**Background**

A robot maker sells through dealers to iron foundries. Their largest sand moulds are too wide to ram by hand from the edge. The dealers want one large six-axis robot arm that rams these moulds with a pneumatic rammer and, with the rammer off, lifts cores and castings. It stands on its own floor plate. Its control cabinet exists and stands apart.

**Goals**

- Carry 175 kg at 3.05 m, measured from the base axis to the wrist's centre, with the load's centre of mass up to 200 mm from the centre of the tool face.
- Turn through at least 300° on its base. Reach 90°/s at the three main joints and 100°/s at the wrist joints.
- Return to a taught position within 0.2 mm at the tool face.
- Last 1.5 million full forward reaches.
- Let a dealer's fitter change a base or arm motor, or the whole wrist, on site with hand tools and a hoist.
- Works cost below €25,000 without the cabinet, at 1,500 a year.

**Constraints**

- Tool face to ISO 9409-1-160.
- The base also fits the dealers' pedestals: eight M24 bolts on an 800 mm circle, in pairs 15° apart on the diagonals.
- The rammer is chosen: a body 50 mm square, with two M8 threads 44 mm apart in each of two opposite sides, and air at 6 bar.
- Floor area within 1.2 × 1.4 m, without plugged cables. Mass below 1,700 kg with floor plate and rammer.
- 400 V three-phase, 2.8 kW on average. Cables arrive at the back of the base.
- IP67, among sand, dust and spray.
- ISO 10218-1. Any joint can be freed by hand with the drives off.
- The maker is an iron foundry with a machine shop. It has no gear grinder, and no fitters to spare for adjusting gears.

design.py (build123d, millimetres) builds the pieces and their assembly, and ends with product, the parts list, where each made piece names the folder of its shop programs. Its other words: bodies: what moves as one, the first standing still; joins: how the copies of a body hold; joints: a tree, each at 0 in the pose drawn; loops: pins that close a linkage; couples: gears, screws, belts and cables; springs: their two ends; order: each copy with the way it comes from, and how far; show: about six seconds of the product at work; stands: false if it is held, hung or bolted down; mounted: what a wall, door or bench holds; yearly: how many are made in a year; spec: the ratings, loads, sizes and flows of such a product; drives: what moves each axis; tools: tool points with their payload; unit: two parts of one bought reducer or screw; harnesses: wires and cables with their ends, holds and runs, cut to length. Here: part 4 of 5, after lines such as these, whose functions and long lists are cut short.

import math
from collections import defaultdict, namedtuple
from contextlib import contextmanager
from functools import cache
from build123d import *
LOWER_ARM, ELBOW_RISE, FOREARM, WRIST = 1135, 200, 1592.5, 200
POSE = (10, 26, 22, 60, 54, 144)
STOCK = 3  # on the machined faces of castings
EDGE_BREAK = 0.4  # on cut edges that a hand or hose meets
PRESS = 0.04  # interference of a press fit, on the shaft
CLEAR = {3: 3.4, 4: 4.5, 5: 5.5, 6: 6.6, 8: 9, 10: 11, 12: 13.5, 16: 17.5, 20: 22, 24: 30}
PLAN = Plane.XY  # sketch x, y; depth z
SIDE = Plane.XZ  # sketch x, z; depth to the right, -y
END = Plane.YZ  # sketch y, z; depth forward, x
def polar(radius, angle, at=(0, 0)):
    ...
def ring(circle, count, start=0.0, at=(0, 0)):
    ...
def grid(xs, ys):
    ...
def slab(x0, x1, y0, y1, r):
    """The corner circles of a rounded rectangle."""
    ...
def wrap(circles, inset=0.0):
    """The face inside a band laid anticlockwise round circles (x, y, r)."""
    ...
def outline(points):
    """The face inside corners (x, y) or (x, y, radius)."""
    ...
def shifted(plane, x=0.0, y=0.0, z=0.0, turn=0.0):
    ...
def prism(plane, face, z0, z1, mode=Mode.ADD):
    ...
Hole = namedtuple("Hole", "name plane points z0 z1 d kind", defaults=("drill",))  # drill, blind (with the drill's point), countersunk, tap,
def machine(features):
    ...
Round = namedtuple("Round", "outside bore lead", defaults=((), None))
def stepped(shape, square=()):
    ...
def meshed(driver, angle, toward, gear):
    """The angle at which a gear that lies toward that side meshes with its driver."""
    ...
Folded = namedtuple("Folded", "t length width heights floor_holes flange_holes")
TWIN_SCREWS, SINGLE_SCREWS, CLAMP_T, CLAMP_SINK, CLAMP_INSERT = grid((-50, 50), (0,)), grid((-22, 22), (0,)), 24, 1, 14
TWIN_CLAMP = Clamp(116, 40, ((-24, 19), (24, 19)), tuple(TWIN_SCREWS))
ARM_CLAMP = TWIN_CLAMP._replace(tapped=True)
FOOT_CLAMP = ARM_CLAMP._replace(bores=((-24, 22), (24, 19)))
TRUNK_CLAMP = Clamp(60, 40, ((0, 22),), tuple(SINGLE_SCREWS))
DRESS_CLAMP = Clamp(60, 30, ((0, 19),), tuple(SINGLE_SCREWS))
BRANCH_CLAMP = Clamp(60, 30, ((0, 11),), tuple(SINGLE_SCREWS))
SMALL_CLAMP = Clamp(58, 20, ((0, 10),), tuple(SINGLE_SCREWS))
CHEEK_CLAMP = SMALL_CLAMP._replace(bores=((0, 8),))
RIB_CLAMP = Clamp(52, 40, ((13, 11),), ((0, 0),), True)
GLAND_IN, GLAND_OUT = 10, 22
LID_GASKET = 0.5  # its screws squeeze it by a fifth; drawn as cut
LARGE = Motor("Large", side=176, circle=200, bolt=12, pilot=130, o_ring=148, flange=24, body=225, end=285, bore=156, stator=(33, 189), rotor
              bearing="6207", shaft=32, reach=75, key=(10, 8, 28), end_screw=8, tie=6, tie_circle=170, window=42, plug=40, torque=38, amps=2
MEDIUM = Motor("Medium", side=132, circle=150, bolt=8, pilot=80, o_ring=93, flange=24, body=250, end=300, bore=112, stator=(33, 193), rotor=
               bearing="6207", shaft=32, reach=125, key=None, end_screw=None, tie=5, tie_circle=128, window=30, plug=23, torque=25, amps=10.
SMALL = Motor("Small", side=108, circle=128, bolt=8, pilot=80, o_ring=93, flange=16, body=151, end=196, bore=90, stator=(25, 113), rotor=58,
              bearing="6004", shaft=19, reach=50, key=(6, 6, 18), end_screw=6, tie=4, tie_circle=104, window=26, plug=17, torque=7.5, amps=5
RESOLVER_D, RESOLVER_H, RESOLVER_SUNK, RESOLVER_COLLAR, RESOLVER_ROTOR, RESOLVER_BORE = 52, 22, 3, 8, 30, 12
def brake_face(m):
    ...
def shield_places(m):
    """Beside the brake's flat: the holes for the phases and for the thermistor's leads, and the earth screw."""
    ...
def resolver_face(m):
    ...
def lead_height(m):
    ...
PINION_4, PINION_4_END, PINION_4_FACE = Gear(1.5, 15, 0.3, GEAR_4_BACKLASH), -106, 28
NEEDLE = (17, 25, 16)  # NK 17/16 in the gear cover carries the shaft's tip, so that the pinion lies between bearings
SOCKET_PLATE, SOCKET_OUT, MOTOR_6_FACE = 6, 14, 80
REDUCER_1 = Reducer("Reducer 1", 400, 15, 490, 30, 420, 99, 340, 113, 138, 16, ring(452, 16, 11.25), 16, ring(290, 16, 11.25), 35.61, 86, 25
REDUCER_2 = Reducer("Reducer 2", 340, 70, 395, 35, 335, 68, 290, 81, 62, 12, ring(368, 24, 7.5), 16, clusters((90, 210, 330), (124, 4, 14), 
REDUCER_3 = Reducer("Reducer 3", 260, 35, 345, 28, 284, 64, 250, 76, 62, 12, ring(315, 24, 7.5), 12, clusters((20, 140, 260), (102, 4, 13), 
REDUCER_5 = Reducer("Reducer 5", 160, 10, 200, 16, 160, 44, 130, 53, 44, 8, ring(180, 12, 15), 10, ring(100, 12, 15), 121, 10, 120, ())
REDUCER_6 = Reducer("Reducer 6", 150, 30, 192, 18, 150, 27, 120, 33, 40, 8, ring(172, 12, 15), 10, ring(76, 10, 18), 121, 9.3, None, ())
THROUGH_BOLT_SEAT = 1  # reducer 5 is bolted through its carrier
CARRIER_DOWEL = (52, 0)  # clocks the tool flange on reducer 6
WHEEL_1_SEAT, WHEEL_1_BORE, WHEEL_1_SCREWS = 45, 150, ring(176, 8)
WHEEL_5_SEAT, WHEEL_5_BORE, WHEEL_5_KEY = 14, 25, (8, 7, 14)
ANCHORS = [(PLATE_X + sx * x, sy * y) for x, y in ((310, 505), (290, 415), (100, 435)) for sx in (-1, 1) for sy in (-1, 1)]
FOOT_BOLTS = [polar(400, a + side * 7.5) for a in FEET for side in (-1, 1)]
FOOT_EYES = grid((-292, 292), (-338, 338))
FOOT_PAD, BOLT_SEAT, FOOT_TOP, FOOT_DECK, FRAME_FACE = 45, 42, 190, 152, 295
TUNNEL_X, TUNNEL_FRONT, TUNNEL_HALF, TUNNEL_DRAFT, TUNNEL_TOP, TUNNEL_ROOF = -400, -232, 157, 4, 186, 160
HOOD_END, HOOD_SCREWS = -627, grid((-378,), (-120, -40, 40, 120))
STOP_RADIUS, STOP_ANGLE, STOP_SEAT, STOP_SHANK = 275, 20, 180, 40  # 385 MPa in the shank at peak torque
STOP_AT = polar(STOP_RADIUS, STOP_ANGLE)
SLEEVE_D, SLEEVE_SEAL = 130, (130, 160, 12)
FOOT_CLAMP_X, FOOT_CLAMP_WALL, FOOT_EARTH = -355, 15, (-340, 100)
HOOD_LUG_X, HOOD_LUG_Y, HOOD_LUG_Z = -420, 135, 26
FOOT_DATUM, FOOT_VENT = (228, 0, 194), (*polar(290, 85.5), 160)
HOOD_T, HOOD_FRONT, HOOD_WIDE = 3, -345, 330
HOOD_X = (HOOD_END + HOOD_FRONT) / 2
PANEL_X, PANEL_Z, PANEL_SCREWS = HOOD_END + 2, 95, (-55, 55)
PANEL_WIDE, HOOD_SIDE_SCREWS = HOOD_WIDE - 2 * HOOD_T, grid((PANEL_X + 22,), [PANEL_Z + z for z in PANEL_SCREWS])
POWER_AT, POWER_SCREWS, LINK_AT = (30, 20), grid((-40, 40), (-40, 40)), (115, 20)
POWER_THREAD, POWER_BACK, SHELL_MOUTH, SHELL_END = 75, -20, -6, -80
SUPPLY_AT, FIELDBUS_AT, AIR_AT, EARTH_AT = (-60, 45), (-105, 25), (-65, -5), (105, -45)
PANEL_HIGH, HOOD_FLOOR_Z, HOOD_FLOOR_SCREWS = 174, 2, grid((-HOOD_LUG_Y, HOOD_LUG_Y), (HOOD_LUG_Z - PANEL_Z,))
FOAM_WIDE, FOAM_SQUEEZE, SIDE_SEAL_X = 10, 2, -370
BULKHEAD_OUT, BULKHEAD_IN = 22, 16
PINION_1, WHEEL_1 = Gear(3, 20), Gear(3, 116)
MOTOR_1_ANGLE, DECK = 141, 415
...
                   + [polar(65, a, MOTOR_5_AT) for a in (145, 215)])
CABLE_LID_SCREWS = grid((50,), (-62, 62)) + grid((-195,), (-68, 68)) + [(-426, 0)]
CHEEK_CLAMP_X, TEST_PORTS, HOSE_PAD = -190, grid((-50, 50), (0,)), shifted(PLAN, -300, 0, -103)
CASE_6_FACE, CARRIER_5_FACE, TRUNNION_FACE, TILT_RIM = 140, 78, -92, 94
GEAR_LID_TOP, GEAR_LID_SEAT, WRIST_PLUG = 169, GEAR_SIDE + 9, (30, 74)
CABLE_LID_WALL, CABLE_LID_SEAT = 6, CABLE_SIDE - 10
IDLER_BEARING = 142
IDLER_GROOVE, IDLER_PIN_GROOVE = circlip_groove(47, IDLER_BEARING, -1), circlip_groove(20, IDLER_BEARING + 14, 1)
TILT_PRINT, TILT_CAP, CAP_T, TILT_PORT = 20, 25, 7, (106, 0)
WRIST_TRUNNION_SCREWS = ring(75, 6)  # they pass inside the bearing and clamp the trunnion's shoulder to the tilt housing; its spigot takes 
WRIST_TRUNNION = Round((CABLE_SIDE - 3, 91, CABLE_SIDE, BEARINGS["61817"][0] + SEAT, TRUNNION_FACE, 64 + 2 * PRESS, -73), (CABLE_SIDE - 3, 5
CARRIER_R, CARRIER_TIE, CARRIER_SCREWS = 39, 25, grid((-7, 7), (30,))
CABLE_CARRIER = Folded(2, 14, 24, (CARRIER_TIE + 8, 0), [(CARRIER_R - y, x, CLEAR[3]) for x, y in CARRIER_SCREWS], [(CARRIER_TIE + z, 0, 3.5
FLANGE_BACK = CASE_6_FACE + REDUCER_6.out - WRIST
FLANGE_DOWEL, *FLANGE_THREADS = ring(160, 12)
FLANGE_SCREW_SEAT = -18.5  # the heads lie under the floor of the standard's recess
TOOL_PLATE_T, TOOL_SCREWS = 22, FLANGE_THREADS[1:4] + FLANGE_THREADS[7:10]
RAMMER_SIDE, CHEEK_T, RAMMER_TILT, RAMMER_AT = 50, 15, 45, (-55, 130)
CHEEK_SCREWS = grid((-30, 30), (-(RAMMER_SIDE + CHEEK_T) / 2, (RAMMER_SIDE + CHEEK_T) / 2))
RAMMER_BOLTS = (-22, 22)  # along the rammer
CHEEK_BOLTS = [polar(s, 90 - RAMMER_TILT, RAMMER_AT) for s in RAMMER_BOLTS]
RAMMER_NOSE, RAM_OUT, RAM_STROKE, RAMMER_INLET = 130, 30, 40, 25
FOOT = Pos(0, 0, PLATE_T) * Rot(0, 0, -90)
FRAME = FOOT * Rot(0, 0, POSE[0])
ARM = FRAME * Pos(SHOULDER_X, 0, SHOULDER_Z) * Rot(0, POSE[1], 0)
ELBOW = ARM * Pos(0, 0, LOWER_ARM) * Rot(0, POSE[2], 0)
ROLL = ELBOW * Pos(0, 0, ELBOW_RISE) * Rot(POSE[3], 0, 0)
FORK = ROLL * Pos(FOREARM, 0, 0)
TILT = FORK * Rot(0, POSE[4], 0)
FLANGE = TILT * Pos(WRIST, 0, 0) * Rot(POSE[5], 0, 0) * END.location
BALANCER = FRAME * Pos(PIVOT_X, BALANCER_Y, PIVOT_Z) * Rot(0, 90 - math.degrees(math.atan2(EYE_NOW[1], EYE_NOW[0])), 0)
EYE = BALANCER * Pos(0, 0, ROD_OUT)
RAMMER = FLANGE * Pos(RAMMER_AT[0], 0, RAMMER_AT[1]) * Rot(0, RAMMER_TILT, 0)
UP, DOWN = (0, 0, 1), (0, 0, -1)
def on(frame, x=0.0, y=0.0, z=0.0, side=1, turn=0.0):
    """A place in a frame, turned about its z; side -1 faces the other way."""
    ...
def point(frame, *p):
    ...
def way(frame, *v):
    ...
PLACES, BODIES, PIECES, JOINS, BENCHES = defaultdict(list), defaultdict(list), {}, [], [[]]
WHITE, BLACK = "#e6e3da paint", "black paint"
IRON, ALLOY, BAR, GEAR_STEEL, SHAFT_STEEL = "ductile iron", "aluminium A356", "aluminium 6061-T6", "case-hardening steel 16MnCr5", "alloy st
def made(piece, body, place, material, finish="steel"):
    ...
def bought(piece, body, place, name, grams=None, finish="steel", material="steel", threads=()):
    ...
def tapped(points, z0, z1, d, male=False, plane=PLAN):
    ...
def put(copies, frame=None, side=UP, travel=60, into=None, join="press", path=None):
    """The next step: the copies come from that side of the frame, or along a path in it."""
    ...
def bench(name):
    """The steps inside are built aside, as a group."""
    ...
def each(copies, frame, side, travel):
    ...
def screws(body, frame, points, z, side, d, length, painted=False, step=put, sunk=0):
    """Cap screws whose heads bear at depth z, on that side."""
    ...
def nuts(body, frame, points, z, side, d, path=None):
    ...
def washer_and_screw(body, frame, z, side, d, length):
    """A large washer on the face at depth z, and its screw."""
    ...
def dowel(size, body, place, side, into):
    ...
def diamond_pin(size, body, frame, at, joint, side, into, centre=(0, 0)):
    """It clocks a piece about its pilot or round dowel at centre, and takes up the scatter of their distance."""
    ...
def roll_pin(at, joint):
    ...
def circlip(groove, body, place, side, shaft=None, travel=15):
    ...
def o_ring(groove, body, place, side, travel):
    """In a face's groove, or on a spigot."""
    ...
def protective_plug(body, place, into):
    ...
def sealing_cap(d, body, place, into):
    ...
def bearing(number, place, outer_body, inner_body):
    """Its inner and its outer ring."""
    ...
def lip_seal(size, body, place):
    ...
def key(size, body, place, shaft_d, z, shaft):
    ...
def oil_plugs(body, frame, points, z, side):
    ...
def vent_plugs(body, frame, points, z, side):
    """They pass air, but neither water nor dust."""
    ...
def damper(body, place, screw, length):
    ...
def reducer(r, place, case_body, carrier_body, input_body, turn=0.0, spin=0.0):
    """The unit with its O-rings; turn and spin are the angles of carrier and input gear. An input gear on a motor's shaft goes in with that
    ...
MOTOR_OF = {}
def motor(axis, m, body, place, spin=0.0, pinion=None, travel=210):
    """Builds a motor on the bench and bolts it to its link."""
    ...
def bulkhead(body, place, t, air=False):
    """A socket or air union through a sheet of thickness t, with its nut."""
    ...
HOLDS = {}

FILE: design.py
def clamp(names, kind, body, place, wall=0):
    """A split clamp, closed round the laid harness; each bore is a hold. A tapped clamp is screwed on through a wall, others onto a casting or a sheet of that thickness."""
    piece = {TWIN_CLAMP: "Twin", ARM_CLAMP: "Arm", FOOT_CLAMP: "Foot", TRUNK_CLAMP: "Trunk", DRESS_CLAMP: "Dress", BRANCH_CLAMP: "Branch", SMALL_CLAMP: "Small",
             CHEEK_CLAMP: "Cheek", RIB_CLAMP: "Rib"}[kind]
    name = f"split block clamp for {' and '.join(str(d) for _, d in kind.bores)} mm, {kind.length} x {kind.height}{', with M6 inserts in its upper half' * kind.tapped}"
    inserts = tapped(kind.screws, kind.height - CLAMP_INSERT, kind.height, 6) if kind.tapped else ()
    part = bought(f"{piece} clamp", body, place, name, kind.length * kind.height / 48, "black plastic", "PA6", inserts)
    if kind.tapped:
        put(part, place, path=[(0, 0, 2), (0, 760, 0)])
        screws(body, place, kind.screws, -wall, -1, 6, 5 * math.ceil((wall + kind.height) / 5), painted=True, sunk=12)
    else:
        put(part, place, UP, 20)
        screws(body, place, kind.screws, kind.height - CLAMP_SINK, 1, 6, kind.height + (5 if wall else 10))
    for hold, (x, _) in zip(names, kind.bores):
        HOLDS[hold] = {"by": part, "after": part, "at": point(place, x, 0, kind.height / 2), "along": way(place, 0, 1, 0)}


def seated(frame, at, x, z):
    """The place in a frame that has these x and z axes."""
    return frame * Plane(at, x, z).location


X, Y, Z = Vector(1, 0, 0), Vector(0, 1, 0), Vector(0, 0, 1)
ON_SIDE, ON_END = SIDE.location, END.location
SHOULDER, ARM_SIDE, ARM_TOP, GEAR_AXIS = FRAME * AXIS_2.location, ARM * ON_SIDE, ARM * AXIS_3.location, ELBOW * AXIS_4.location
ROLL_AXIS, FORK_SIDE, POCKET_SIDE, TRUNNIONS = ROLL * ON_END, FORK * ON_SIDE, FRAME * ON_SIDE, FRAME * PIVOT.location

# Axis 1
put(made("Floor plate", "foot", FOOT, "mild steel S235", "#a9a8a2 paint"))
FLOOR_ANCHORS = [bought("Floor anchor", "foot", on(FOOT, *p), "bonded anchor M20 with nut and plate washer, the part above the concrete", 480, "zinc steel") for p in ANCHORS]
put(FLOOR_ANCHORS, FOOT, UP, 40)
with bench("base") as base:
    with bench("gearbox 1") as gearbox:
        CASE_1 = on(FRAME, z=FRAME_FACE, side=-1)
        put(reducer(REDUCER_1, CASE_1, "frame", "foot", "wheel 1", turn=POSE[0]))
        put(made("Axis 1 wheel", "wheel 1", on(FRAME, z=FRAME_FACE + WHEEL_1_SEAT), SHAFT_STEEL), FRAME, UP, 30)
        screws("wheel 1", FRAME, WHEEL_1_SCREWS, FRAME_FACE + WHEEL_1_SEAT + WHEEL_1_FACE, 1, 8, 40)
    put(made("Frame", "frame", FRAME, IRON, WHITE))
    put(gearbox, FRAME, DOWN, 140)
    screws("frame", CASE_1, REDUCER_1.case_holes, REDUCER_1.thick, 1, 16, 50, painted=True)
    with bench("foot with stop") as foot_with_stop:
        put(made("Foot", "foot", FOOT, IRON, WHITE))
        put(made("Stop pin", "foot", on(FOOT, *STOP_AT, STOP_SEAT), SHAFT_STEEL, WHITE), FOOT, UP, 50, "Foot-1")
    put(foot_with_stop, FOOT, DOWN, 120)
    screws("foot", FOOT, REDUCER_1.out_holes, FOOT_DECK, -1, 16, 60)
    oil_plugs("foot", FOOT, REDUCER_1.oil_way, FOOT_DECK, -1)
    put(bought("Earth screw", "foot", on(FOOT, *FOOT_EARTH, TUNNEL_ROOF - 1, -1), "ISO4762 M6x12", finish="brass"), FOOT, DOWN, 20)
    with bench("sleeve") as sleeve:  # the mast bracket lies over its collar and keeps it down
        put(made("Cable sleeve", "frame", FRAME, "steel C45", "blackened steel"), into="Frame-1")
        o_ring(SLEEVE_GROOVE, "frame", FRAME, DOWN, 270)
    put(sleeve, FRAME, path=[(0, 0, 290), (-19, 0, 0), (0, 0, 600)])
    put(lip_seal(SLEEVE_SEAL, "foot", on(FOOT, z=FOOT_DECK)), FOOT, DOWN, 170, "Foot-1")  # over the sleeve's cone, in view through the open sole
put(base, FOOT, UP, 60)
each([bought("Foot washer", "foot", on(FOOT, *p, BOLT_SEAT), "ISO7089 M24", finish="zinc steel") for p in FOOT_BOLTS], FOOT, UP, 20)
each([bought("Foot bolt", "foot", on(FOOT, *p, BOLT_SEAT + 4), "ISO4017 M24x70", finish="zinc steel") for p in FOOT_BOLTS], FOOT, UP, 80)
each([bought("Eye bolt", "foot", on(FOOT, *p, FOOT_PAD + 2, turn=60), "lifting eye bolt DIN 580 M16", 280, "zinc steel", threads=tapped([(0, 0)], 0, -27, 16, True)) for p in FOOT_EYES], FOOT, UP, 35)
for at in (FOOT_DATUM, FOOT_VENT):
    protective_plug("foot", on(FOOT, *at), "Foot-1")
protective_plug("frame", FRAME * RIM_DATUM.location, "Frame-1")
motor(1, LARGE, "frame", on(FRAME, *MOTOR_1_AT, DECK), meshed(WHEEL_1, 0, MOTOR_1_ANGLE, PINION_1), "Axis 1 pinion")

# Axis 2
put(reducer(REDUCER_2, SHOULDER, "frame", "lower arm", "rotor 2", turn=-POSE[1], spin=-90), SHOULDER, UP, 120)
screws("frame", SHOULDER, REDUCER_2.case_holes, REDUCER_2.thick, 1, 12, 55)
put(made("Lower arm", "lower arm", ARM, IRON, WHITE), SHOULDER, UP, 130)
screws("lower arm", ARM_SIDE, REDUCER_2.out_holes, HUB_2_BACK, 1, 16, 60)
put(made("Access plug", "lower arm", on(ARM_SIDE, z=247), "rubber EPDM", "#e6e3da plastic"), ARM_SIDE, UP, 20, "Lower arm-1")
for side in (-1, 1):
    damper("lower arm", on(ARM * ON_END, DAMPER_Y, DAMPER_Z, side * DAMPER_BLOCK, side), 8, 20)
SADDLE = ARM * STOP_3_END.location
put(made("Elbow damper", "lower arm", SADDLE, "rubber NBR", "black rubber"), SADDLE, UP, 50)
washer_and_screw("lower arm", SADDLE, ELBOW_DAMPER_WEB, 1, 6, 20)
BUFFER = on(ARM * ON_END, ARM_PARTING + 17, TAG_Z, TAG_X)
put(bought("Buffer", "lower arm", BUFFER, "rubber buffer 52 x 46 x 14 with steel sleeve", 40, "black rubber", "rubber NBR"), BUFFER, UP, 20)
screws("lower arm", BUFFER, [(0, 0)], 6, 1, 8, 20)
motor(2, LARGE, "frame", on(SHOULDER, z=MOTOR_2_FACE, side=-1, turn=-90))
oil_plugs("frame", SHOULDER, FRAME_PLUGS, MOTOR_2_FACE, -1)
oil_plugs("frame", FRAME, [TURRET_PLUG], TURRET_PLUG_FACE, 1)

# Balancer
BUSH_NAME = "plain bearing bush 50 x 60 x 25, bronze with PTFE"
with bench("balancer") as balancer:
    with bench("guide") as guide:
        put(made("Rod guide", "balancer", BALANCER, "structural steel S355", "blackened steel"))
        for z, side in ((GUIDE_END, DOWN), (FRONT_BUSH, UP)):
            put(bought("Bush", "balancer", on(BALANCER, z=z), BUSH_NAME, 180, "bronze", "bronze"), BALANCER, side, 35, "Rod guide-1")
    put(made("Balancer housing", "balancer", BALANCER, IRON, WHITE))
    put(guide, BALANCER, DOWN, 680)
    JOINS.append(["Rod guide-1", "Balancer housing-1", "press"])
    put(bought("Guide set screw", "balancer", on(BALANCER * ON_END, 0, GUIDE_LOCK, (GUIDE_BORE + PRESS) / 2 + 25), "ISO4026 M8x25"), BALANCER, (1, 0, 0), 35)
    for side in (-1, 1):
        seat = on(BALANCER * ON_SIDE, z=side * (BALANCER_BOSS - BUSH[2]), side=side)
        put(bought("Bush", "balancer", seat, BUSH_NAME, 180, "bronze", "bronze"), seat, UP, 35, "Balancer housing-1")
    SPRING_FOOT = on(BALANCER, z=BALANCER_SEAT, side=-1)
    each([made(name, "balancer", SPRING_FOOT, "spring steel", BLACK) for name in SPRINGS], BALANCER, DOWN, 620)
    with bench("piston") as piston:
        put(made("Piston rod", "rod", EYE, SHAFT_STEEL, "chrome"))
        put(made("Piston", "rod", on(EYE, z=PISTON_BACK), "steel C45", "zinc steel"), EYE, DOWN, 40)
        screws("rod", EYE, ROD_SCREWS, PISTON_BACK, -1, 12, 50)
    put(piston, BALANCER, DOWN, 740)
    put(bought("Rod wiper", "balancer", on(BALANCER, z=BALANCER_NOSE - WIPER_L), "double-lip rod wiper 50 x 60 x 7, steel-cased", 16, "black rubber", "rubber NBR"), BALANCER, UP, 50, "Rod guide-1")
    vent_plugs("balancer", BALANCER, BALANCER_VENTS, VENT_SEAT, 1)
    o_ring(REAR_GROOVE, "balancer", BALANCER, DOWN, 10)
    put(made("Rear plate", "balancer", on(BALANCER, z=BALANCER_REAR - REAR_PLATE_T), "mild steel S235", WHITE), BALANCER, DOWN, 30)
    screws("balancer", BALANCER, BALANCER_SCREWS, BALANCER_REAR - REAR_PLATE_T, -1, 12, 35)
    END_CAP_FACE = BALANCER_REAR - REAR_PLATE_T - LID_GASKET
    put(made("End cap gasket", "balancer", on(BALANCER, z=END_CAP_FACE), "rubber NBR", "black rubber"), BALANCER, DOWN, 30)
    put(made("End cap", "balancer", on(BALANCER, z=END_CAP_FACE - END_CAP_T), "mild steel S235", WHITE), BALANCER, DOWN, 30)
    screws("balancer", BALANCER, END_CAP_SCREWS, END_CAP_FACE - END_CAP_T, -1, 6, 16)
    ROD_END_NAME = "rod end with spherical plain bearing 35 mm, male M36x3"
    put([bought("Rod end", "rod", EYE, ROD_END_NAME, 1400, threads=tapped([(0, 0)], ROD_START, -EYE_SHANK, 36, True)),
         bought("Rod end ball", "lower arm", on(EYE * ON_SIDE, z=-EYE_WIDE / 2), ROD_END_NAME, 150)], EYE, UP, 60)
put(balancer, BALANCER, path=[(0, 0, -25), (-60, 0, -90), (-400, 0, -200)])
for side in (-1, 1):
    trunnion = on(TRUNNIONS, side=side)
    put(made("Trunnion pin", "frame", trunnion, SHAFT_STEEL, WHITE), trunnion, UP, 100)
    screws("frame", trunnion, TRUNNION_SCREWS, TRUNNION_PIN.outside[-1], 1, 10, 30, painted=True)
put(made("Eye pin", "lower arm", on(ARM_SIDE, *EYE_AT), SHAFT_STEEL, WHITE), ARM_SIDE, UP, 120, "Lower arm-1")
put(bought("End washer", "lower arm", on(ARM_SIDE, *EYE_AT, EYE_PIN_END - 4), "large washer 13.5 x 44 x 4", 43, "zinc steel"), ARM_SIDE, DOWN, 10)
screws("lower arm", ARM_SIDE, [EYE_AT], EYE_PIN_END - 4, -1, 12, 20)

# Axes 3 and 4
CASE_3 = on(ELBOW * ON_SIDE, z=CASE_3_FACE)
with bench("elbow") as elbow:
    put(made("Elbow housing", "elbow", ELBOW, IRON, WHITE))
    put(reducer(REDUCER_3, CASE_3, "elbow", "lower arm", "rotor 3", turn=POSE[2]), CASE_3, UP, 250)
    screws("elbow", CASE_3, REDUCER_3.case_holes, REDUCER_3.thick, 1, 12, 45)
put(elbow, CASE_3, DOWN, 120)
screws("lower arm", ARM_TOP, REDUCER_3.out_holes, HUB_3_BACK, 1, 12, 50)
oil_plugs("lower arm", ARM_TOP, REDUCER_3.oil_way, HUB_3_BACK, 1)
put([bought("Port screw", "elbow", on(ELBOW * ON_SIDE, *p, MOTOR_3_FACE - STOCK, -1), "ISO4026 M10x12") for p in ELBOW_PORTS], CASE_3, DOWN, 20)
motor(3, LARGE, "elbow", on(ELBOW * ON_SIDE, z=MOTOR_3_FACE, side=-1))
with bench("spindle 4") as spindle_4:
    put(made("Hollow shaft", "forearm", ROLL_AXIS, SHAFT_STEEL))
    put(bearing("32930", on(GEAR_AXIS, z=FRONT_BEARING_X), "elbow", "forearm"), GEAR_AXIS, DOWN, 420, "Hollow shaft-1")
put(spindle_4, GEAR_AXIS, UP, 440)
put(lip_seal(NOSE_SEAL, "elbow", on(GEAR_AXIS, z=ELBOW_NOSE, side=-1)), GEAR_AXIS, UP, 30, "Elbow housing-1")
put(bearing("32020", on(GEAR_AXIS, z=GEAR_FLOOR), "elbow", "forearm"), GEAR_AXIS, DOWN, 80, "Hollow shaft-1")
STEP_ANGLE = meshed(WHEEL_4, POSE[3], 0, STEP_PINION)
STEP = on(GEAR_AXIS, *STEP_AT, turn=STEP_ANGLE)
# The step shaft's bearings are separable: the inner rings are pressed onto the shaft on the bench, and slide into the rollers.
STEP_INNER_RING, STEP_OUTER_RING = bearing("NJ2205", on(STEP, z=GEAR_FLOOR), "elbow", "step gear")
COVER_INNER_RING, COVER_OUTER_RING = bearing("NJ2205", on(STEP, z=STEP_BOSS - STEP_BEARING_L), "elbow", "step gear")
put(STEP_OUTER_RING, STEP, DOWN, 60)
JOINS += [[f"Bearing {number} outer ring-1", "Elbow housing-1", "press"] for number in ("32930", "32020", "NJ2205")]
put(bought("Preload shim", "forearm", on(ROLL_AXIS, z=WHEEL_4_HUB), "shim ring DIN 988 100 x 120 x 1", 27), GEAR_AXIS, DOWN, 60)
put(made("Axis 4 wheel", "forearm", ROLL_AXIS, SHAFT_STEEL), GEAR_AXIS, DOWN, 60, "Hollow shaft-1")
screws("forearm", ROLL_AXIS, WHEEL_4_SCREWS, WHEEL_4_CUTS[1].z1, -1, 8, 50)
for p in WHEEL_4_PINS:
    JOINS.append([put(roll_pin(p, SHAFT_END), GEAR_AXIS, DOWN, 80, "Hollow shaft-1"), "Axis 4 wheel-1", "press"])
put(made("Cable tube", "forearm", ROLL_AXIS, "steel C45", "blackened steel"), GEAR_AXIS, DOWN, 100, "Hollow shaft-1")
with bench("step gear") as step_gear:
    put(made("Step shaft", "step gear", STEP, GEAR_STEEL))
    key(STEP_KEY, "step gear", STEP, STEP_SEAT + 2 * PRESS, STEP_KEY_AT, "Step shaft-1")
    put(made("Step wheel", "step gear", STEP, GEAR_STEEL), STEP, DOWN, 60, "Step shaft-1")
    put(COVER_INNER_RING, STEP, DOWN, 25, "Step shaft-1")
    put(STEP_INNER_RING, STEP, UP, 25, "Step shaft-1")
put(step_gear, GEAR_AXIS, DOWN, 110)
GEAR_COVER, COVER_AXIS = on(ELBOW, -LID_GASKET), on(GEAR_AXIS, z=-LID_GASKET)  # the gasket also gives the step shaft its end float
put(made("Gear cover gasket", "elbow", on(COVER_AXIS, z=GEAR_JOINT), "rubber NBR", "black rubber"), GEAR_AXIS, DOWN, 80)
dowel(DOWEL, "elbow", on(GEAR_AXIS, *GEAR_DOWELS[1], GEAR_JOINT - DOWEL[1] / 2), DOWN, "Elbow housing-1")
diamond_pin(DOWEL, "elbow", GEAR_AXIS, GEAR_DOWELS[0], GEAR_JOINT, -1, "Elbow housing-1", GEAR_DOWELS[1])
with bench("sealed cover") as sealed_cover:
    put(made("Gear cover", "elbow", GEAR_COVER, ALLOY, WHITE))
    put(lip_seal(TUBE_SEAL, "elbow", on(COVER_AXIS, z=GEAR_BOSS - TUBE_SEAL[2])), GEAR_AXIS, UP, 70, "Gear cover-1")
    put(bought("Needle bearing", "elbow", on(COVER_AXIS, *MOTOR_4_AT, GEAR_BOSS - NEEDLE[2]), "needle roller bearing NK 17/16, 17 x 25 x 16", 24), GEAR_AXIS, UP, 80, "Gear cover-1")
    put(COVER_OUTER_RING, GEAR_AXIS, UP, 80, "Gear cover-1")
put(sealed_cover, GEAR_AXIS, DOWN, 80)
screws("elbow", COVER_AXIS, GEAR_SCREWS, GEAR_SCREW_SEAT, -1, 8, 60, painted=True)
oil_plugs("elbow", COVER_AXIS, [GEAR_PLUG], GEAR_BACK + STOCK, -1)
motor(4, MEDIUM, "elbow", on(GEAR_AXIS, *MOTOR_4_AT, MOTOR_4_FACE, turn=-90), meshed(STEP_WHEEL, STEP_ANGLE, 0, PINION_4) + 90, travel=480)
put(roll_pin(SHAFT_PIN, FOREARM_START), ROLL_AXIS, UP, 25, "Hollow shaft-1")
put(made("Forearm", "forearm", ROLL_AXIS, IRON, WHITE), ROLL_AXIS, UP, 20)
screws("forearm", ROLL_AXIS, SHAFT_SCREWS, FOREARM_WEB, 1, 10, 45)
diamond_pin(DOWEL, "forearm", ROLL_AXIS, FLANGE_PIN, EXTENDER_START, 1, "Forearm-1")
put(made("Extender", "forearm", ROLL_AXIS, IRON, WHITE), ROLL_AXIS, UP, 20)
screws("forearm", ROLL_AXIS, FLANGE_SCREWS, EXTENDER_START - ARM_FLANGE - 2, -1, 10, 40, painted=True, step=each)
diamond_pin(DOWEL, "forearm", ROLL_AXIS, FLANGE_PIN, EXTENDER_END, 1, "Extender-1")


# ---------------------------------------------------------------- covers, boards, brackets and clamps
SHEET, GREY, BRACKET_T = "steel DC01", "#b9b7b0 paint", 6
MAST_Y, MAST_CLAMPS = 46, (470, 780)
MAST_BRACKET = Folded(BRACKET_T, 70, 68, (MAST_CLAMPS[1] + 16 - DECK, 0), [(y - MAST_Y, x, CLEAR[8]) for x, y in MAST_SCREWS],
                      [(z - DECK, x, 6) for z in MAST_CLAMPS for x, _ in SINGLE_SCREWS])
SHOULDER_CLAMP = (370, -262, 520)
SHOULDER_BRACKET = Folded(BRACKET_T, 140, 60, (SHOULDER_CLAMP[2] + 16 - SHELF, 0), [(y - SHOULDER_CLAMP[1], SHOULDER_CLAMP[0] - x, CLEAR[8]) for x, y in SHELF_SCREWS],
                          [(SHOULDER_CLAMP[2] - SHELF, x, 6) for x, _ in SINGLE_SCREWS])
POST_Y, POST_H, POST_CLAMP_Y = 32, 146, -180
POST_BRACKET = Folded(BRACKET_T, POST_H, 64, (44, POST_Y - POST_CLAMP_Y + 16), [],
                      [(POST_Y - y, PIVOT_X - x, CLEAR[8]) for x, y in POST_SCREWS] + [(POST_Y - POST_CLAMP_Y, x, 6) for x, _ in SINGLE_SCREWS])
FLANK_X, FLANK_CLAMP_Y = 274, 250
FLANK_BRACKET = Folded(BRACKET_T, 82, 34, (FLANK_CLAMP_Y + FLANK_FACE + 62, 0), [(FLANK_X - FLANK_AT[0] - x, 0, CLEAR[8]) for x, _ in FLANK_SCREWS],
                       [(FLANK_CLAMP_Y + FLANK_FACE + x, 0, 6) for x, _ in TWIN_SCREWS])
GUIDE_T, GUIDE_CLAMP = 8, (410, 48)
GUIDE_OUTLINE = [(52, -113, 8), (GUIDE_CLAMP[0] + 26, -113, 12), (GUIDE_CLAMP[0] + 26, 84, 8), (GUIDE_CLAMP[0] - 26, 84, 8), (GUIDE_CLAMP[0] - 26, -77, 8), (52, -77, 8)]
HOSE_GUIDE_CUTS = [Hole("screw holes", PLAN, GUIDE_SCREWS, GUIDE_T, 0, CLEAR[8]), Hole("clamp threads", shifted(PLAN, *GUIDE_CLAMP, turn=90), SINGLE_SCREWS, GUIDE_T, 0, 6, "tap")]
USER_SOCKETS = grid((160, 115, 70), (-135,))  # supply, fieldbus, air
SOCKET_PLATE_CUTS = [Hole("screw holes", PLAN, CHIN_SCREWS, BRACKET_T, 0, CLEAR[8]), Hole("socket holes", PLAN, USER_SOCKETS, BRACKET_T, 0, 20.5)]
GROMMET_X, GROMMET_L = 107, 16
# A hole for each lead, a tenth smaller than it: the link, six resolver cables, three supply wires and twelve brake wires
GROMMET_HOLES = (([(0, 0)], 4.8), (ring(14, 6), 4.1), (ring(26, 15)[:3], 1.5), (ring(26, 15)[3:], 1.2))


@cache
def make_grommet():
    """It goes onto the leads before their contacts are crimped, and is pushed home once the plugs are in the pocket."""
    with BuildPart() as grommet:
        stepped(Round((0, LEAD_HOLE + 2.5, GROMMET_L)))
        machine([Hole("lead holes", PLAN, places, 0, GROMMET_L, d) for places, d in GROMMET_HOLES])
    return grommet.part


@cache
def make_hose_guide():
    with BuildPart() as guide:
        prism(PLAN, outline(GUIDE_OUTLINE), 0, GUIDE_T)
        chamfer(guide.edges().filter_by(Plane.XY), EDGE_BREAK)
        machine(HOSE_GUIDE_CUTS)
    return guide.part


@cache
def make_socket_plate():
    with BuildPart() as plate:
        prism(PLAN, wrap(slab(-55, 185, -162, -108, 10)), 0, BRACKET_T)
        machine(SOCKET_PLATE_CUTS)
    return plate.part


PANEL_FACE = on(FOOT * ON_END, 0, PANEL_Z, PANEL_X)
with bench("connector panel") as connector_panel:
    put(made("Connector plate", "foot", on(PANEL_FACE, -PANEL_WIDE / 2), SHEET, "zinc steel"))
    for side in (-1, 1):
        for p in HOOD_SIDE_SCREWS:
            nut = on(FOOT * ON_SIDE, *p, side * (PANEL_WIDE / 2 - HOOD_T), -side)
            put(bought("Clinch nut", "foot", nut, "CLINCH M6", finish="zinc steel"), nut, UP, 10, "Connector plate-1")
    POWER_SOCKET = on(PANEL_FACE, *POWER_AT, side=-1)
    put(bought("Power socket", "foot", POWER_SOCKET, "modular heavy-duty panel socket, 32 poles, 500 V, 70 A on the motor poles, with flange gasket, IP67", 420, "#8d9093 paint", "aluminium",
               tapped([(0, 0)], -HOOD_T, POWER_BACK, POWER_THREAD, True)), POWER_SOCKET, UP, 30)
    screws("foot", POWER_SOCKET, POWER_SCREWS, 5, 1, 5, 16)
    nuts("foot", POWER_SOCKET, POWER_SCREWS, -HOOD_T, -1, 5)
    BASE_PLACES = [on(PANEL_FACE, *at, side=-1) for at in (LINK_AT, SUPPLY_AT, FIELDBUS_AT, AIR_AT)]
    BASE_SOCKETS = [bulkhead("foot", place, HOOD_T, air=k == 3) for k, place in enumerate(BASE_PLACES)]
    put(bought("Earth stud", "foot", on(PANEL_FACE, *EARTH_AT, side=-1), "ISO4762 M6x14", finish="brass"), PANEL_FACE, DOWN, 20)
    put(bought("Earth nut", "foot", on(PANEL_FACE, *EARTH_AT, HOOD_T + 1), "ISO4032 M6", finish="brass"), PANEL_FACE, UP, 20)
put(made("Hood floor", "foot", on(FOOT, PANEL_X - HOOD_T, 0, HOOD_FLOOR_Z), SHEET, "zinc steel"), FOOT, (-1, 0, 0), 40)

screws("foot", FOOT * ON_END, grid((-HOOD_LUG_Y, HOOD_LUG_Y), (HOOD_LUG_Z,)), HOOD_LUG_X - HOOD_T, -1, 6, 16)

put(made("Mast bracket", "frame", on(FRAME, 0, MAST_Y, DECK, turn=90), SHEET, BLACK), FRAME, UP, 20)
screws("frame", FRAME, MAST_SCREWS, DECK + BRACKET_T, 1, 8, 16)
put(made("Shoulder bracket", "frame", on(FRAME, *SHOULDER_CLAMP[:2], SHELF, turn=90), SHEET, WHITE), FRAME, (0, -1, 0), 60)
screws("frame", FRAME, SHELF_SCREWS, SHELF + BRACKET_T, 1, 8, 16)
put(made("Post bracket", "frame", seated(FRAME, (PIVOT_X, POST_Y, POST_FACE), Z, -Y), SHEET, "zinc steel"), FRAME, UP, 20)
screws("frame", FRAME, POST_SCREWS, POST_FACE + BRACKET_T, 1, 8, 16)
put(made("Hose guide", "frame", on(TRUNNIONS, z=CHEEK_OUT), "mild steel S235", BLACK), TRUNNIONS, UP, 20)
screws("frame", TRUNNIONS, GUIDE_SCREWS, CHEEK_OUT + GUIDE_T, 1, 8, 20)
put(made("Flank bracket", "elbow", seated(ELBOW, (FLANK_X, -FLANK_FACE, ELBOW_RISE), -X, Y), SHEET, "zinc steel"), ELBOW, (1, 0, 0), 100)
screws("elbow", on(ELBOW * ON_SIDE, *FLANK_AT), FLANK_SCREWS, FLANK_FACE - BRACKET_T, -1, 8, 16)
put(made("Socket plate", "elbow", on(ELBOW * ON_END, z=CHIN_FACE), SHEET, "#55565a paint"), GEAR_AXIS, UP, 20)
screws("elbow", ELBOW * ON_END, CHIN_SCREWS, CHIN_FACE + BRACKET_T, 1, 8, 16)
USER_PLACES = [on(ELBOW * ON_END, *at, CHIN_FACE, -1) for at in USER_SOCKETS]
ARM_SOCKETS = [bulkhead("elbow", place, BRACKET_T, air=k == 2) for k, place in enumerate(USER_PLACES)]
GLAND = ROLL_AXIS * GLAND_PAD.location
put(bought("Hose gland", "forearm", GLAND, "cable gland M20x1.5, IP68", 12, "black plastic", "PA6", tapped([(0, 0)], 0, -GLAND_IN, 20, True)), GLAND, UP, 20)
HOLDS["gland"] = {"by": "Hose gland-1", "at": point(GLAND, 0, 0, (GLAND_OUT - GLAND_IN) / 2), "along": way(GLAND, *UP)}

BOARD = on(POCKET_SIDE, *BOARD_AT, BOARD_FACE, -1, 180)
put(made("Measurement board", "frame", BOARD, "FR4", "green plastic"), BOARD, UP, 100)
screws("frame", BOARD, BOARD_HOLES, BOARD_T, 1, 3, 8)
BATTERY = on(POCKET_SIDE, *BATTERY_AT, POCKET_FLOOR, -1, 180)
put(bought("Battery", "frame", BATTERY, "lithium primary battery pack 3.6 V 7.2 Ah with protection, fuse and lead", 130, "#2b3f8f plastic", "ABS"), BATTERY, UP, 100)
screws("frame", BATTERY, BATTERY_SCREWS, 3, 1, 4, 10)
LAST_BEFORE_WIRING = BODIES["frame"][-1]

# The harnesses are drawn in with their plugs on while the base and the extender's end are open. The clamps follow.
clamp(["foot", "dress foot"], FOOT_CLAMP, "foot", seated(FOOT, (FOOT_CLAMP_X, 0, TUNNEL_ROOF), -Y, -Z), FOOT_CLAMP_WALL)
for hold, kind, z in zip(("mast", "dress mast"), (TRUNK_CLAMP, DRESS_CLAMP), MAST_CLAMPS):
    clamp([hold], kind, "frame", seated(FRAME, (0, MAST_Y, z), X, -Y), BRACKET_T)
clamp(["shoulder"], DRESS_CLAMP, "frame", seated(FRAME, SHOULDER_CLAMP, X, -Y), BRACKET_T)
clamp(["dress post"], DRESS_CLAMP, "frame", on(FRAME, PIVOT_X, POST_CLAMP_Y, POST_FACE + POST_H), BRACKET_T)
clamp(["dress guide"], DRESS_CLAMP, "frame", on(TRUNNIONS, *GUIDE_CLAMP, CHEEK_OUT, -1, 90), GUIDE_T)
for k, (x, z, face) in enumerate(ARM_CLAMPS, 1):
    clamp([f"arm {k}", f"dress arm {k}"], ARM_CLAMP, "lower arm", seated(ARM, (x, ARM_CLAMP_WALL - face, z), -X, Y), ARM_CLAMP_WALL)
clamp(["nose", "dress nose"], TWIN_CLAMP, "elbow", ELBOW * NOSE_PAD.location)
clamp(["flank", "dress flank"], TWIN_CLAMP, "elbow", seated(ELBOW, (FLANK_X, FLANK_CLAMP_Y, ELBOW_RISE), Y, X), BRACKET_T)
clamp(["belly"], BRANCH_CLAMP, "elbow", on(GEAR_COVER * BELLY.location, side=-1))
clamp(["extender"], RIB_CLAMP, "forearm", seated(ROLL, (EXTENDER_CLAMP, EXTENDER_PAD, 0), -Z, -Y), RIB_SEAT - EXTENDER_PAD)
# Only the trunk from the foot passes the mast's clamp. Above it, the leads from the board pocket join in a wide bow and run straight on to the arm.
HOLDS["breakout"] = {"at": point(FRAME, 50, 24, 560), "along": way(FRAME, 1, 0, 2), "body": "frame"}
LEAD_IN = on(FRAME * ON_END, *LEAD_HOLE_AT, GROMMET_X)
put(bought("Grommet", "frame", LEAD_IN, f"multi-hole sealing grommet for a {LEAD_HOLE} mm hole, 22 leads, IP67", 25, "black rubber", "rubber EPDM"), LEAD_IN, DOWN, 30, "Frame-1")
HOLDS["grommet"] = {"by": "Grommet-1", "after": "Grommet-1", "at": point(LEAD_IN, 0, 0, GROMMET_L / 2), "along": way(LEAD_IN, *UP)}

put(connector_panel, FOOT, UP, 200)
screws("foot", PANEL_FACE, HOOD_FLOOR_SCREWS, -HOOD_T, -1, 6, 16)
nuts("foot", PANEL_FACE, HOOD_FLOOR_SCREWS, HOOD_T, 1, 6, path=[(0, 0, 50), (0, 200, 0)])
PANEL_BOLTED = BODIES["foot"][-1]  # its sockets are then wired from above, before the hood goes on
put(bought("Back shell", "foot", POWER_SOCKET, "potted back shell for the heavy-duty socket, with coupling nut M75x1.5 and O-ring, IP68", 380, "#8d9093 paint", "aluminium",
           tapped([(0, 0)], SHELL_MOUTH, POWER_BACK, POWER_THREAD)), POWER_SOCKET, DOWN, 30)
with bench("sealed hood") as sealed_hood:  # the foam is self-adhesive
    put(made("Hood", "foot", on(FOOT, HOOD_X, -HOOD_WIDE / 2, TUNNEL_TOP + HOOD_T, -1, 90), SHEET, GREY))
    put(made("Roof seal", "foot", on(FOOT, HOOD_END + FOAM_WIDE / 2, 0, TUNNEL_TOP, -1), "foam", "black rubber"), FOOT, DOWN, 200, "Hood-1", "glue")
    for side in (-1, 1):
        wedge = seated(FOOT, (SIDE_SEAL_X + side * FOAM_WIDE / 2, side * PANEL_WIDE / 2, 0), -side * Y, -side * X)
        put(made("Side seal", "foot", wedge, "foam", "black rubber"), wedge, (1, 0, 0), 30, "Hood-1", "glue")
put(sealed_hood, FOOT, path=[(0, 0, 3), (-300, 0, 0)])
screws("foot", FOOT, HOOD_SCREWS, TUNNEL_TOP + HOOD_T, 1, 6, 16)
for side in (-1, 1):
    screws("foot", FOOT * ON_SIDE, HOOD_SIDE_SCREWS, side * HOOD_WIDE / 2, side, 6, 16)

COVER_OUT = COVER_FACE - COVER_T
STRIP, BRAKE_BOARD = (on(POCKET_SIDE, *BUTTONS_AT, COVER_OUT + z, -1, 180) for z in (0, STANDOFF_L + BOARD_T))
with bench("brake release unit") as release_unit:
    put(made("Board cover", "frame", on(POCKET_SIDE, z=COVER_OUT), SHEET, WHITE))
    for piece, places, z, side, length in (("Standoff", BUTTONS_HOLES, 0, -1, STANDOFF_L), ("Short standoff", STRIP_SCREWS, -COVER_T, 1, COVER_T + STRIP_T)):
        for p in places:
            put(bought(piece, "frame", on(STRIP, *p, z, side), f"self-clinching blind standoff M3 x {length}", length / 6, "zinc steel",
                       threads=tapped([(0, 0)], length, standoff_floor(length), 3)), STRIP, (0, 0, -side), 25, "Board cover-1")
    vent_plugs("frame", POCKET_SIDE, [POCKET_VENT], COVER_OUT, -1)
    put(made("Brake board", "frame", BRAKE_BOARD, "FR4", "green plastic"), STRIP, DOWN, 20)
    screws("frame", BRAKE_BOARD, BUTTONS_HOLES, 0, -1, 3, 8)
    put(made("Button strip", "frame", STRIP, "silicone", "black rubber"), STRIP, UP, 20)
    put(made("Button frame", "frame", on(STRIP, z=STRIP_T), SHEET, BLACK), STRIP, UP, 20)
    screws("frame", STRIP, STRIP_SCREWS, STRIP_T + BUTTON_FRAME_T, 1, 3, 8)
put(made("Cover gasket", "frame", on(POCKET_SIDE, z=COVER_FACE + GASKET_SUNK - GASKET_T), "foam", "black rubber"), POCKET_SIDE, DOWN, 20, "Frame-1", "glue")  # self-adhesive
put(release_unit, POCKET_SIDE, DOWN, 50)
screws("frame", POCKET_SIDE, COVER_SCREWS, COVER_OUT, -1, 6, 16)

# Axes 5 and 6
CASE_5, CASE_6 = on(FORK_SIDE, z=CHAMBER_FLOOR + REDUCER_5.thick, side=-1), on(TILT * ON_END, z=CASE_6_FACE)
IDLER_ANGLE = meshed(WHEEL_5, 0, 180, IDLER_5)
IDLER = on(FORK_SIDE, *IDLER_AT, turn=IDLER_ANGLE)
CARRIER = seated(TILT * ON_SIDE, (0, CARRIER_R, WRIST_TRUNNION.outside[0]), -Y, -Z)
with bench("wrist") as wrist:
    with bench("tilt unit") as tilt_unit:
        put(made("Tilt housing", "tilt", TILT, IRON, WHITE))
        sealing_cap(TILT_CAP, "tilt", on(TILT * ON_SIDE, z=60), "Tilt housing-1")
        put(bought("Port screw", "tilt", on(TILT, *TILT_PORT, 93), "ISO4026 M10x12"), TILT, UP, 20)
        put(reducer(REDUCER_6, CASE_6, "tilt", "flange", "rotor 6", turn=POSE[5]), CASE_6, UP, 70)
        screws("tilt", CASE_6, REDUCER_6.case_holes, REDUCER_6.thick, 1, 8, 30)
        sealing_cap(REDUCER_6.bore, "flange", on(CASE_6, z=REDUCER_6.out - CAP_T - 1), "Reducer 6 carrier-1")
        motor(6, SMALL, "tilt", on(TILT * ON_END, z=MOTOR_6_FACE, side=-1), travel=230)
    put(made("Wrist housing", "forearm", FORK, IRON, WHITE))
    put([bought("Port screw", "forearm", on(FORK * ON_END, *p, -160), "ISO4026 M10x12") for p in TEST_PORTS], FORK, (1, 0, 0), 20)
    put(tilt_unit, FORK, (1, 0, 0), 260)
    put(reducer(REDUCER_5, CASE_5, "forearm", "tilt", "wheel 5", turn=POSE[4]), FORK_SIDE, UP, 90)
    screws("forearm", CASE_5, REDUCER_5.case_holes, 0, -1, 8, 30)
    screws("tilt", on(CASE_5, turn=POSE[4]), REDUCER_5.out_holes, THROUGH_BOLT_SEAT, -1, 10, 65)
    with bench("trunnion 5") as trunnion_5:
        put(made("Wrist trunnion", "tilt", TILT * ON_SIDE, "steel C45"), into="Tilt housing-1")
        put(bearing("61817", on(FORK_SIDE, z=CABLE_SIDE), "forearm", "tilt"), FORK_SIDE, UP, 50, "Wrist trunnion-1")
    put(trunnion_5, FORK_SIDE, DOWN, 60)  # two guide studs clock it while it is pressed in
    put([bought("Countersunk screw M5x40", "tilt", on(TILT * ON_SIDE, *p, WRIST_TRUNNION.outside[0], -1), "ISO10642 M5x40", finish="zinc steel") for p in WRIST_TRUNNION_SCREWS],
        FORK_SIDE, DOWN, 45)
    put(made("Cable carrier", "tilt", CARRIER, SHEET, "zinc steel"), CARRIER, UP, 10)
    screws("tilt", CARRIER, [hole[:2] for hole in CABLE_CARRIER.floor_holes], CABLE_CARRIER.t, 1, 3, 8)
    key(WHEEL_5_KEY, "wheel 5", CASE_5, WHEEL_5_BORE + PRESS, -WHEEL_5_SEAT - 8, "Reducer 5 input gear-1")
    put(made("Axis 5 wheel", "wheel 5", CASE_5, GEAR_STEEL), FORK_SIDE, UP, 30, "Reducer 5 input gear-1")
    put(made("Idler pin", "forearm", IDLER, SHAFT_STEEL), FORK_SIDE, UP, 80, "Wrist housing-1")
    with bench("idler") as idler:
        put(made("Idler", "idler", IDLER, GEAR_STEEL), into="Bearing 6204 outer ring-1")
        put(bearing("6204", on(IDLER, z=IDLER_BEARING), "idler", "forearm"), FORK_SIDE, DOWN, 25, "Idler pin-1")
        circlip(IDLER_GROOVE, "idler", IDLER, DOWN)
    put(idler, FORK_SIDE, UP, 30)
    circlip(IDLER_PIN_GROOVE, "forearm", IDLER, UP, "Idler pin-1")
    motor(5, SMALL, "forearm", on(FORK_SIDE, *MOTOR_5_AT, MOTOR_5_FACE, -1, 180), 180 - meshed(IDLER_5, IDLER_ANGLE, 180, PINION_5), "Axis 5 pinion", travel=300)
    put(made("Gear lid gasket", "forearm", on(FORK_SIDE, z=GEAR_SIDE), "rubber NBR", "black rubber"), FORK_SIDE, UP, 40)
    put(made("Gear lid", "forearm", on(FORK, y=-LID_GASKET), ALLOY, WHITE), FORK_SIDE, UP, 40)
    screws("forearm", FORK_SIDE, GEAR_LID_SCREWS, GEAR_LID_SEAT + LID_GASKET, 1, 6, 20)
    oil_plugs("forearm", FORK_SIDE, [WRIST_PLUG], GEAR_LID_TOP - STOCK + LID_GASKET, 1)
put(wrist, ROLL_AXIS, UP, 20)
screws("forearm", ROLL_AXIS, FLANGE_SCREWS, EXTENDER_END - ARM_FLANGE - 2, -1, 10, 40, painted=True, step=each)
WRIST_BOLTED = BODIES["forearm"][-1]  # motor 5 is plugged while the wrist hangs before its flange, motor 6 afterwards through the trunnion
HOLDS["carrier"] = {"tie": "Cable carrier-1", "after": WRIST_BOLTED, "at": point(CARRIER, -5, 0, CARRIER_TIE), "along": way(CARRIER, 0, 1, 0)}
clamp(["hose"], SMALL_CLAMP, "forearm", on(FORK * HOSE_PAD.location, side=-1))
clamp(["cheek"], CHEEK_CLAMP, "forearm", on(FORK_SIDE, CHEEK_CLAMP_X, 0, CABLE_SIDE, -1, 90))
put(made("Cable lid gasket", "forearm", on(FORK_SIDE, z=CABLE_SIDE - LID_GASKET), "rubber NBR", "black rubber"), FORK_SIDE, DOWN, 70)
put(made("Cable lid", "forearm", on(FORK, y=LID_GASKET), ALLOY, WHITE), FORK_SIDE, DOWN, 70)
screws("forearm", FORK_SIDE, CABLE_LID_SCREWS, CABLE_LID_SEAT - LID_GASKET, -1, 6, 20)
diamond_pin(DOWEL, "flange", FLANGE, CARRIER_DOWEL, FLANGE_BACK, 1, "Reducer 6 carrier-1")
put(made("Tool flange", "flange", FLANGE, SHAFT_STEEL, "blackened steel"), FLANGE, UP, 20)
screws("flange", FLANGE, REDUCER_6.out_holes, FLANGE_SCREW_SEAT, 1, 10, 25)

# Rammer
diamond_pin((12, 30), "flange", FLANGE, FLANGE_DOWEL, 0, 1, "Tool flange-1")
with bench("tool holder") as holder:
    put(made("Tool plate", "flange", FLANGE, BAR, BLACK))
    put([made("Tool cheek", "flange", on(FLANGE * ON_SIDE, z=z), BAR, BLACK) for z in (RAMMER_SIDE / 2, -RAMMER_SIDE / 2 - CHEEK_T)], FLANGE, UP, 20)
    screws("flange", FLANGE, CHEEK_SCREWS, 13, -1, 8, 25)
put(holder, FLANGE, UP, 30)
screws("flange", FLANGE, TOOL_SCREWS, 10, 1, 12, 35)
RAMMER_NAME = "pneumatic sand rammer, a percussion cylinder of bore 22 and stroke 40, 6 bar"
put([bought("Rammer", "flange", RAMMER, RAMMER_NAME, 2100, BLACK, threads=[t for s in (-1, 1) for t in tapped(grid((0,), RAMMER_BOLTS), s * RAMMER_SIDE / 2, s * (RAMMER_SIDE / 2 - 14), 8, plane=SIDE)]),
     bought("Rammer piston", "ram", RAMMER, RAMMER_NAME, 420, "chrome")], FLANGE, UP, 150)
for side in (-1, 1):
    screws("flange", FLANGE * ON_SIDE, CHEEK_BOLTS, side * (RAMMER_SIDE / 2 + CHEEK_T), side, 8, 25)
put(bought("Rammer butt", "ram", on(RAMMER, z=RAMMER_NOSE + RAM_OUT), "rubber rammer butt 84 mm", 330, "black rubber", "rubber NR"), RAMMER, UP, 40, "Rammer piston-1")


# ---------------------------------------------------------------- harnesses
# The controller stands in a cabinet of its own, with the six drives, the fuses, the contactors, the stop circuit and the rammer's air valve. It gives:
#   400 V three-phase from each drive, with an earth wire to the motor's own earth screw (power socket):
#     motors 1 to 3: 1.35 Nm/A, 28 A, 67 A for seconds, 361 V of back-EMF at 4420 rpm; motor 4: 10.5 A, 24 A for seconds; motors 5 and 6: 5.2 A, 13.5 A for seconds;
#   24 V, 4.5 A, switched by the brake contactor, through the brake board's diodes to the six brakes, 0.75 A each (power socket);
#   24 V, 0.75 A, unswitched, for the brake board's release buttons (power socket);
#   one loop through the six thermistors, which cuts the drives (power socket);
#   24 V, 0.3 A, and an RS-485 pair for the measurement board, which excites and reads the six resolvers (link socket).
# The 3.6 V battery keeps the turn counters. The dress pack brings 24 V, 4 A, a fieldbus and air at 6 bar to the elbow; a hose goes on to the rammer.
def via(frame, *points):
    return [point(frame, *p) for p in points]


def end(part, by, frame, at, out, row=None, **more):
    return {"on": part, "by": by, "at": point(frame, *at), "out": way(frame, *out), **({"row": way(frame, *row)} if row else {}), **more}


def run(start, length, finish, points=(), cover=None, **more):
    return {"via": [start, length, *points, finish], **({"cover": cover} if cover else {}), **more}


def harness(name, after, ends, runs, **conductors):
    holds = {stop: HOLDS[stop] for r in runs for stop in (r["via"][0], r["via"][-1]) if stop not in ends}
    return {"name": name, **({"after": after} if after else {}), "ends": ends, "holds": holds, "runs": runs, **conductors}


def behind(socket, place, by):
    return end(socket, by, place, (0, 0, -BULKHEAD_IN), DOWN, keyed="by insert coding", **({"after": PANEL_BOLTED} if socket in BASE_SOCKETS else {}))


LEAD_LENGTHS = {LARGE: (150, 130, 185, 195, 150), MEDIUM: (130, 100, 150, 145, 110), SMALL: (100, 75, 110, 110, 85)}  # of winding, earth, thermistor, brake and resolver
PHASES = (("U", "brown"), ("V", "black"), ("W", "grey"), ("PE", "green-yellow"))
RESOLVER_CORES = (("EXC", "white"), ("EXC_RET", "brown"), ("SIN{}", "green"), ("REF", "yellow"), ("COS{}", "grey"), ("REF", "pink"))
DRAIN = ("SCREEN", "bare")  # a screen's drain wire
COIL = ((100, 208, 130), (66, 255, 133), (60, 305, 137), (54, 355, 142))  # radius, angle and depth round axis 5
MOTOR_WIRE, TRUNK_WIRE = {LARGE: 6, MEDIUM: 1.5, SMALL: 1}, {LARGE: 10, MEDIUM: 2.5, SMALL: 1}  # mm2; thicker where all the phases lie together


def motor_leads(axis):
    """Inside a motor, to the back of its sockets: a row for the phases and earth, and one on each side of it for the low voltages."""
    unit = MOTOR_OF[axis]
    m, place, name = unit["size"], unit["place"], unit["size"].name
    half, z, top, (phases, thermistor, earth) = m.side / 2, lead_height(m), brake_face(m) + m.brake, shield_places(m)
    rows = (("power", 0, 0, round(0.22 * m.window, 1)), ("release", -m.window / 3, 2.5, 2.5), ("sensor", -m.window / 3, -2.5, 2.5), ("signal", m.window / 3, 0, 1.8))
    ends = {f"{name} winding": end(unit["by"][0], "lead", place, (*phases, m.stator[1]), UP, (0, 1, 0), pitch=1.2),
            f"{name} earth": end(unit["earth"], "ring M4", place, (*earth, brake_face(m)), (0, -1, 0), UP, after=unit["earth"]),
            f"{name} thermistor": end(unit["by"][0], "lead", place, (*thermistor, m.stator[1]), UP, (0, 1, 0), pitch=1.2),
            f"{name} brake": end(unit["brake"], "lead", place, (12, -32, top), UP, (1, 0, 0), pitch=1.2),
            f"{name} resolver": end(unit["resolver"], "lead", place, (*polar(RESOLVER_D / 2, 25), resolver_face(m) + 17), (1, 0, 0), UP, pitch=1),
            **{pins: end(unit["sockets"], "solder", place, (half, y, z + rise), (-1, 0, 0), UP, pitch=pitch) for pins, y, rise, pitch in rows}}
    stowed = lambda *angles: via(place, *((*polar(phases[0] - 2, a), max(z, top + 10)) for a in angles))
    leads = (("winding", "power", via(place, (*phases, top - 4)) + stowed(-25)), ("earth", "power", stowed(25)),
             ("thermistor", "sensor", via(place, (*thermistor, top - 4)) + stowed(-50)), ("brake", "release", stowed(-110, -70)), ("resolver", "signal", stowed(70, 45)))
    runs = [run(f"{name} {part}", length, pins, points) for length, (part, pins, points) in zip(LEAD_LENGTHS[m], leads)]
    heavy = f"{MOTOR_WIRE[m]} mm2 PTFE flex 600 V"
    wires = {"power": [[f"{net}{axis}", f"{name} winding.{k}", f"power.{k}", f"{heavy} {colour}", m.amps] for k, (net, colour) in enumerate(PHASES[:3], 1)]
             + [["PE", f"{name} earth.1", "power.4", f"{heavy} green-yellow"]],
             "release": [[net, f"{name} brake.{k}", f"release.{k}", f"AWG24 PTFE 600 V {colour}", 0.75] for k, net, colour in ((1, f"BRAKE{axis}", "red"), (2, "GND", "blue"))],
             "sensor": [[f"PTC{axis + k - 2}", f"{name} thermistor.{k}", f"sensor.{k}", "AWG28 PTFE 600 V white", 0.01] for k in (1, 2)],
             "signal": [[net.format(axis), f"{name} resolver.{k}", f"signal.{k}", f"AWG28 PTFE 600 V {colour}", 0.05] for k, (net, colour) in enumerate(RESOLVER_CORES, 1)]}
    for row, conductors in wires.items():
        its = [r for r in runs if r["via"][-1] == row]
        yield harness(f"Motor {axis} {row} leads", unit["cap"], {e: ends[e] for e in (row, *(r["via"][0] for r in its))}, its, wires=conductors)
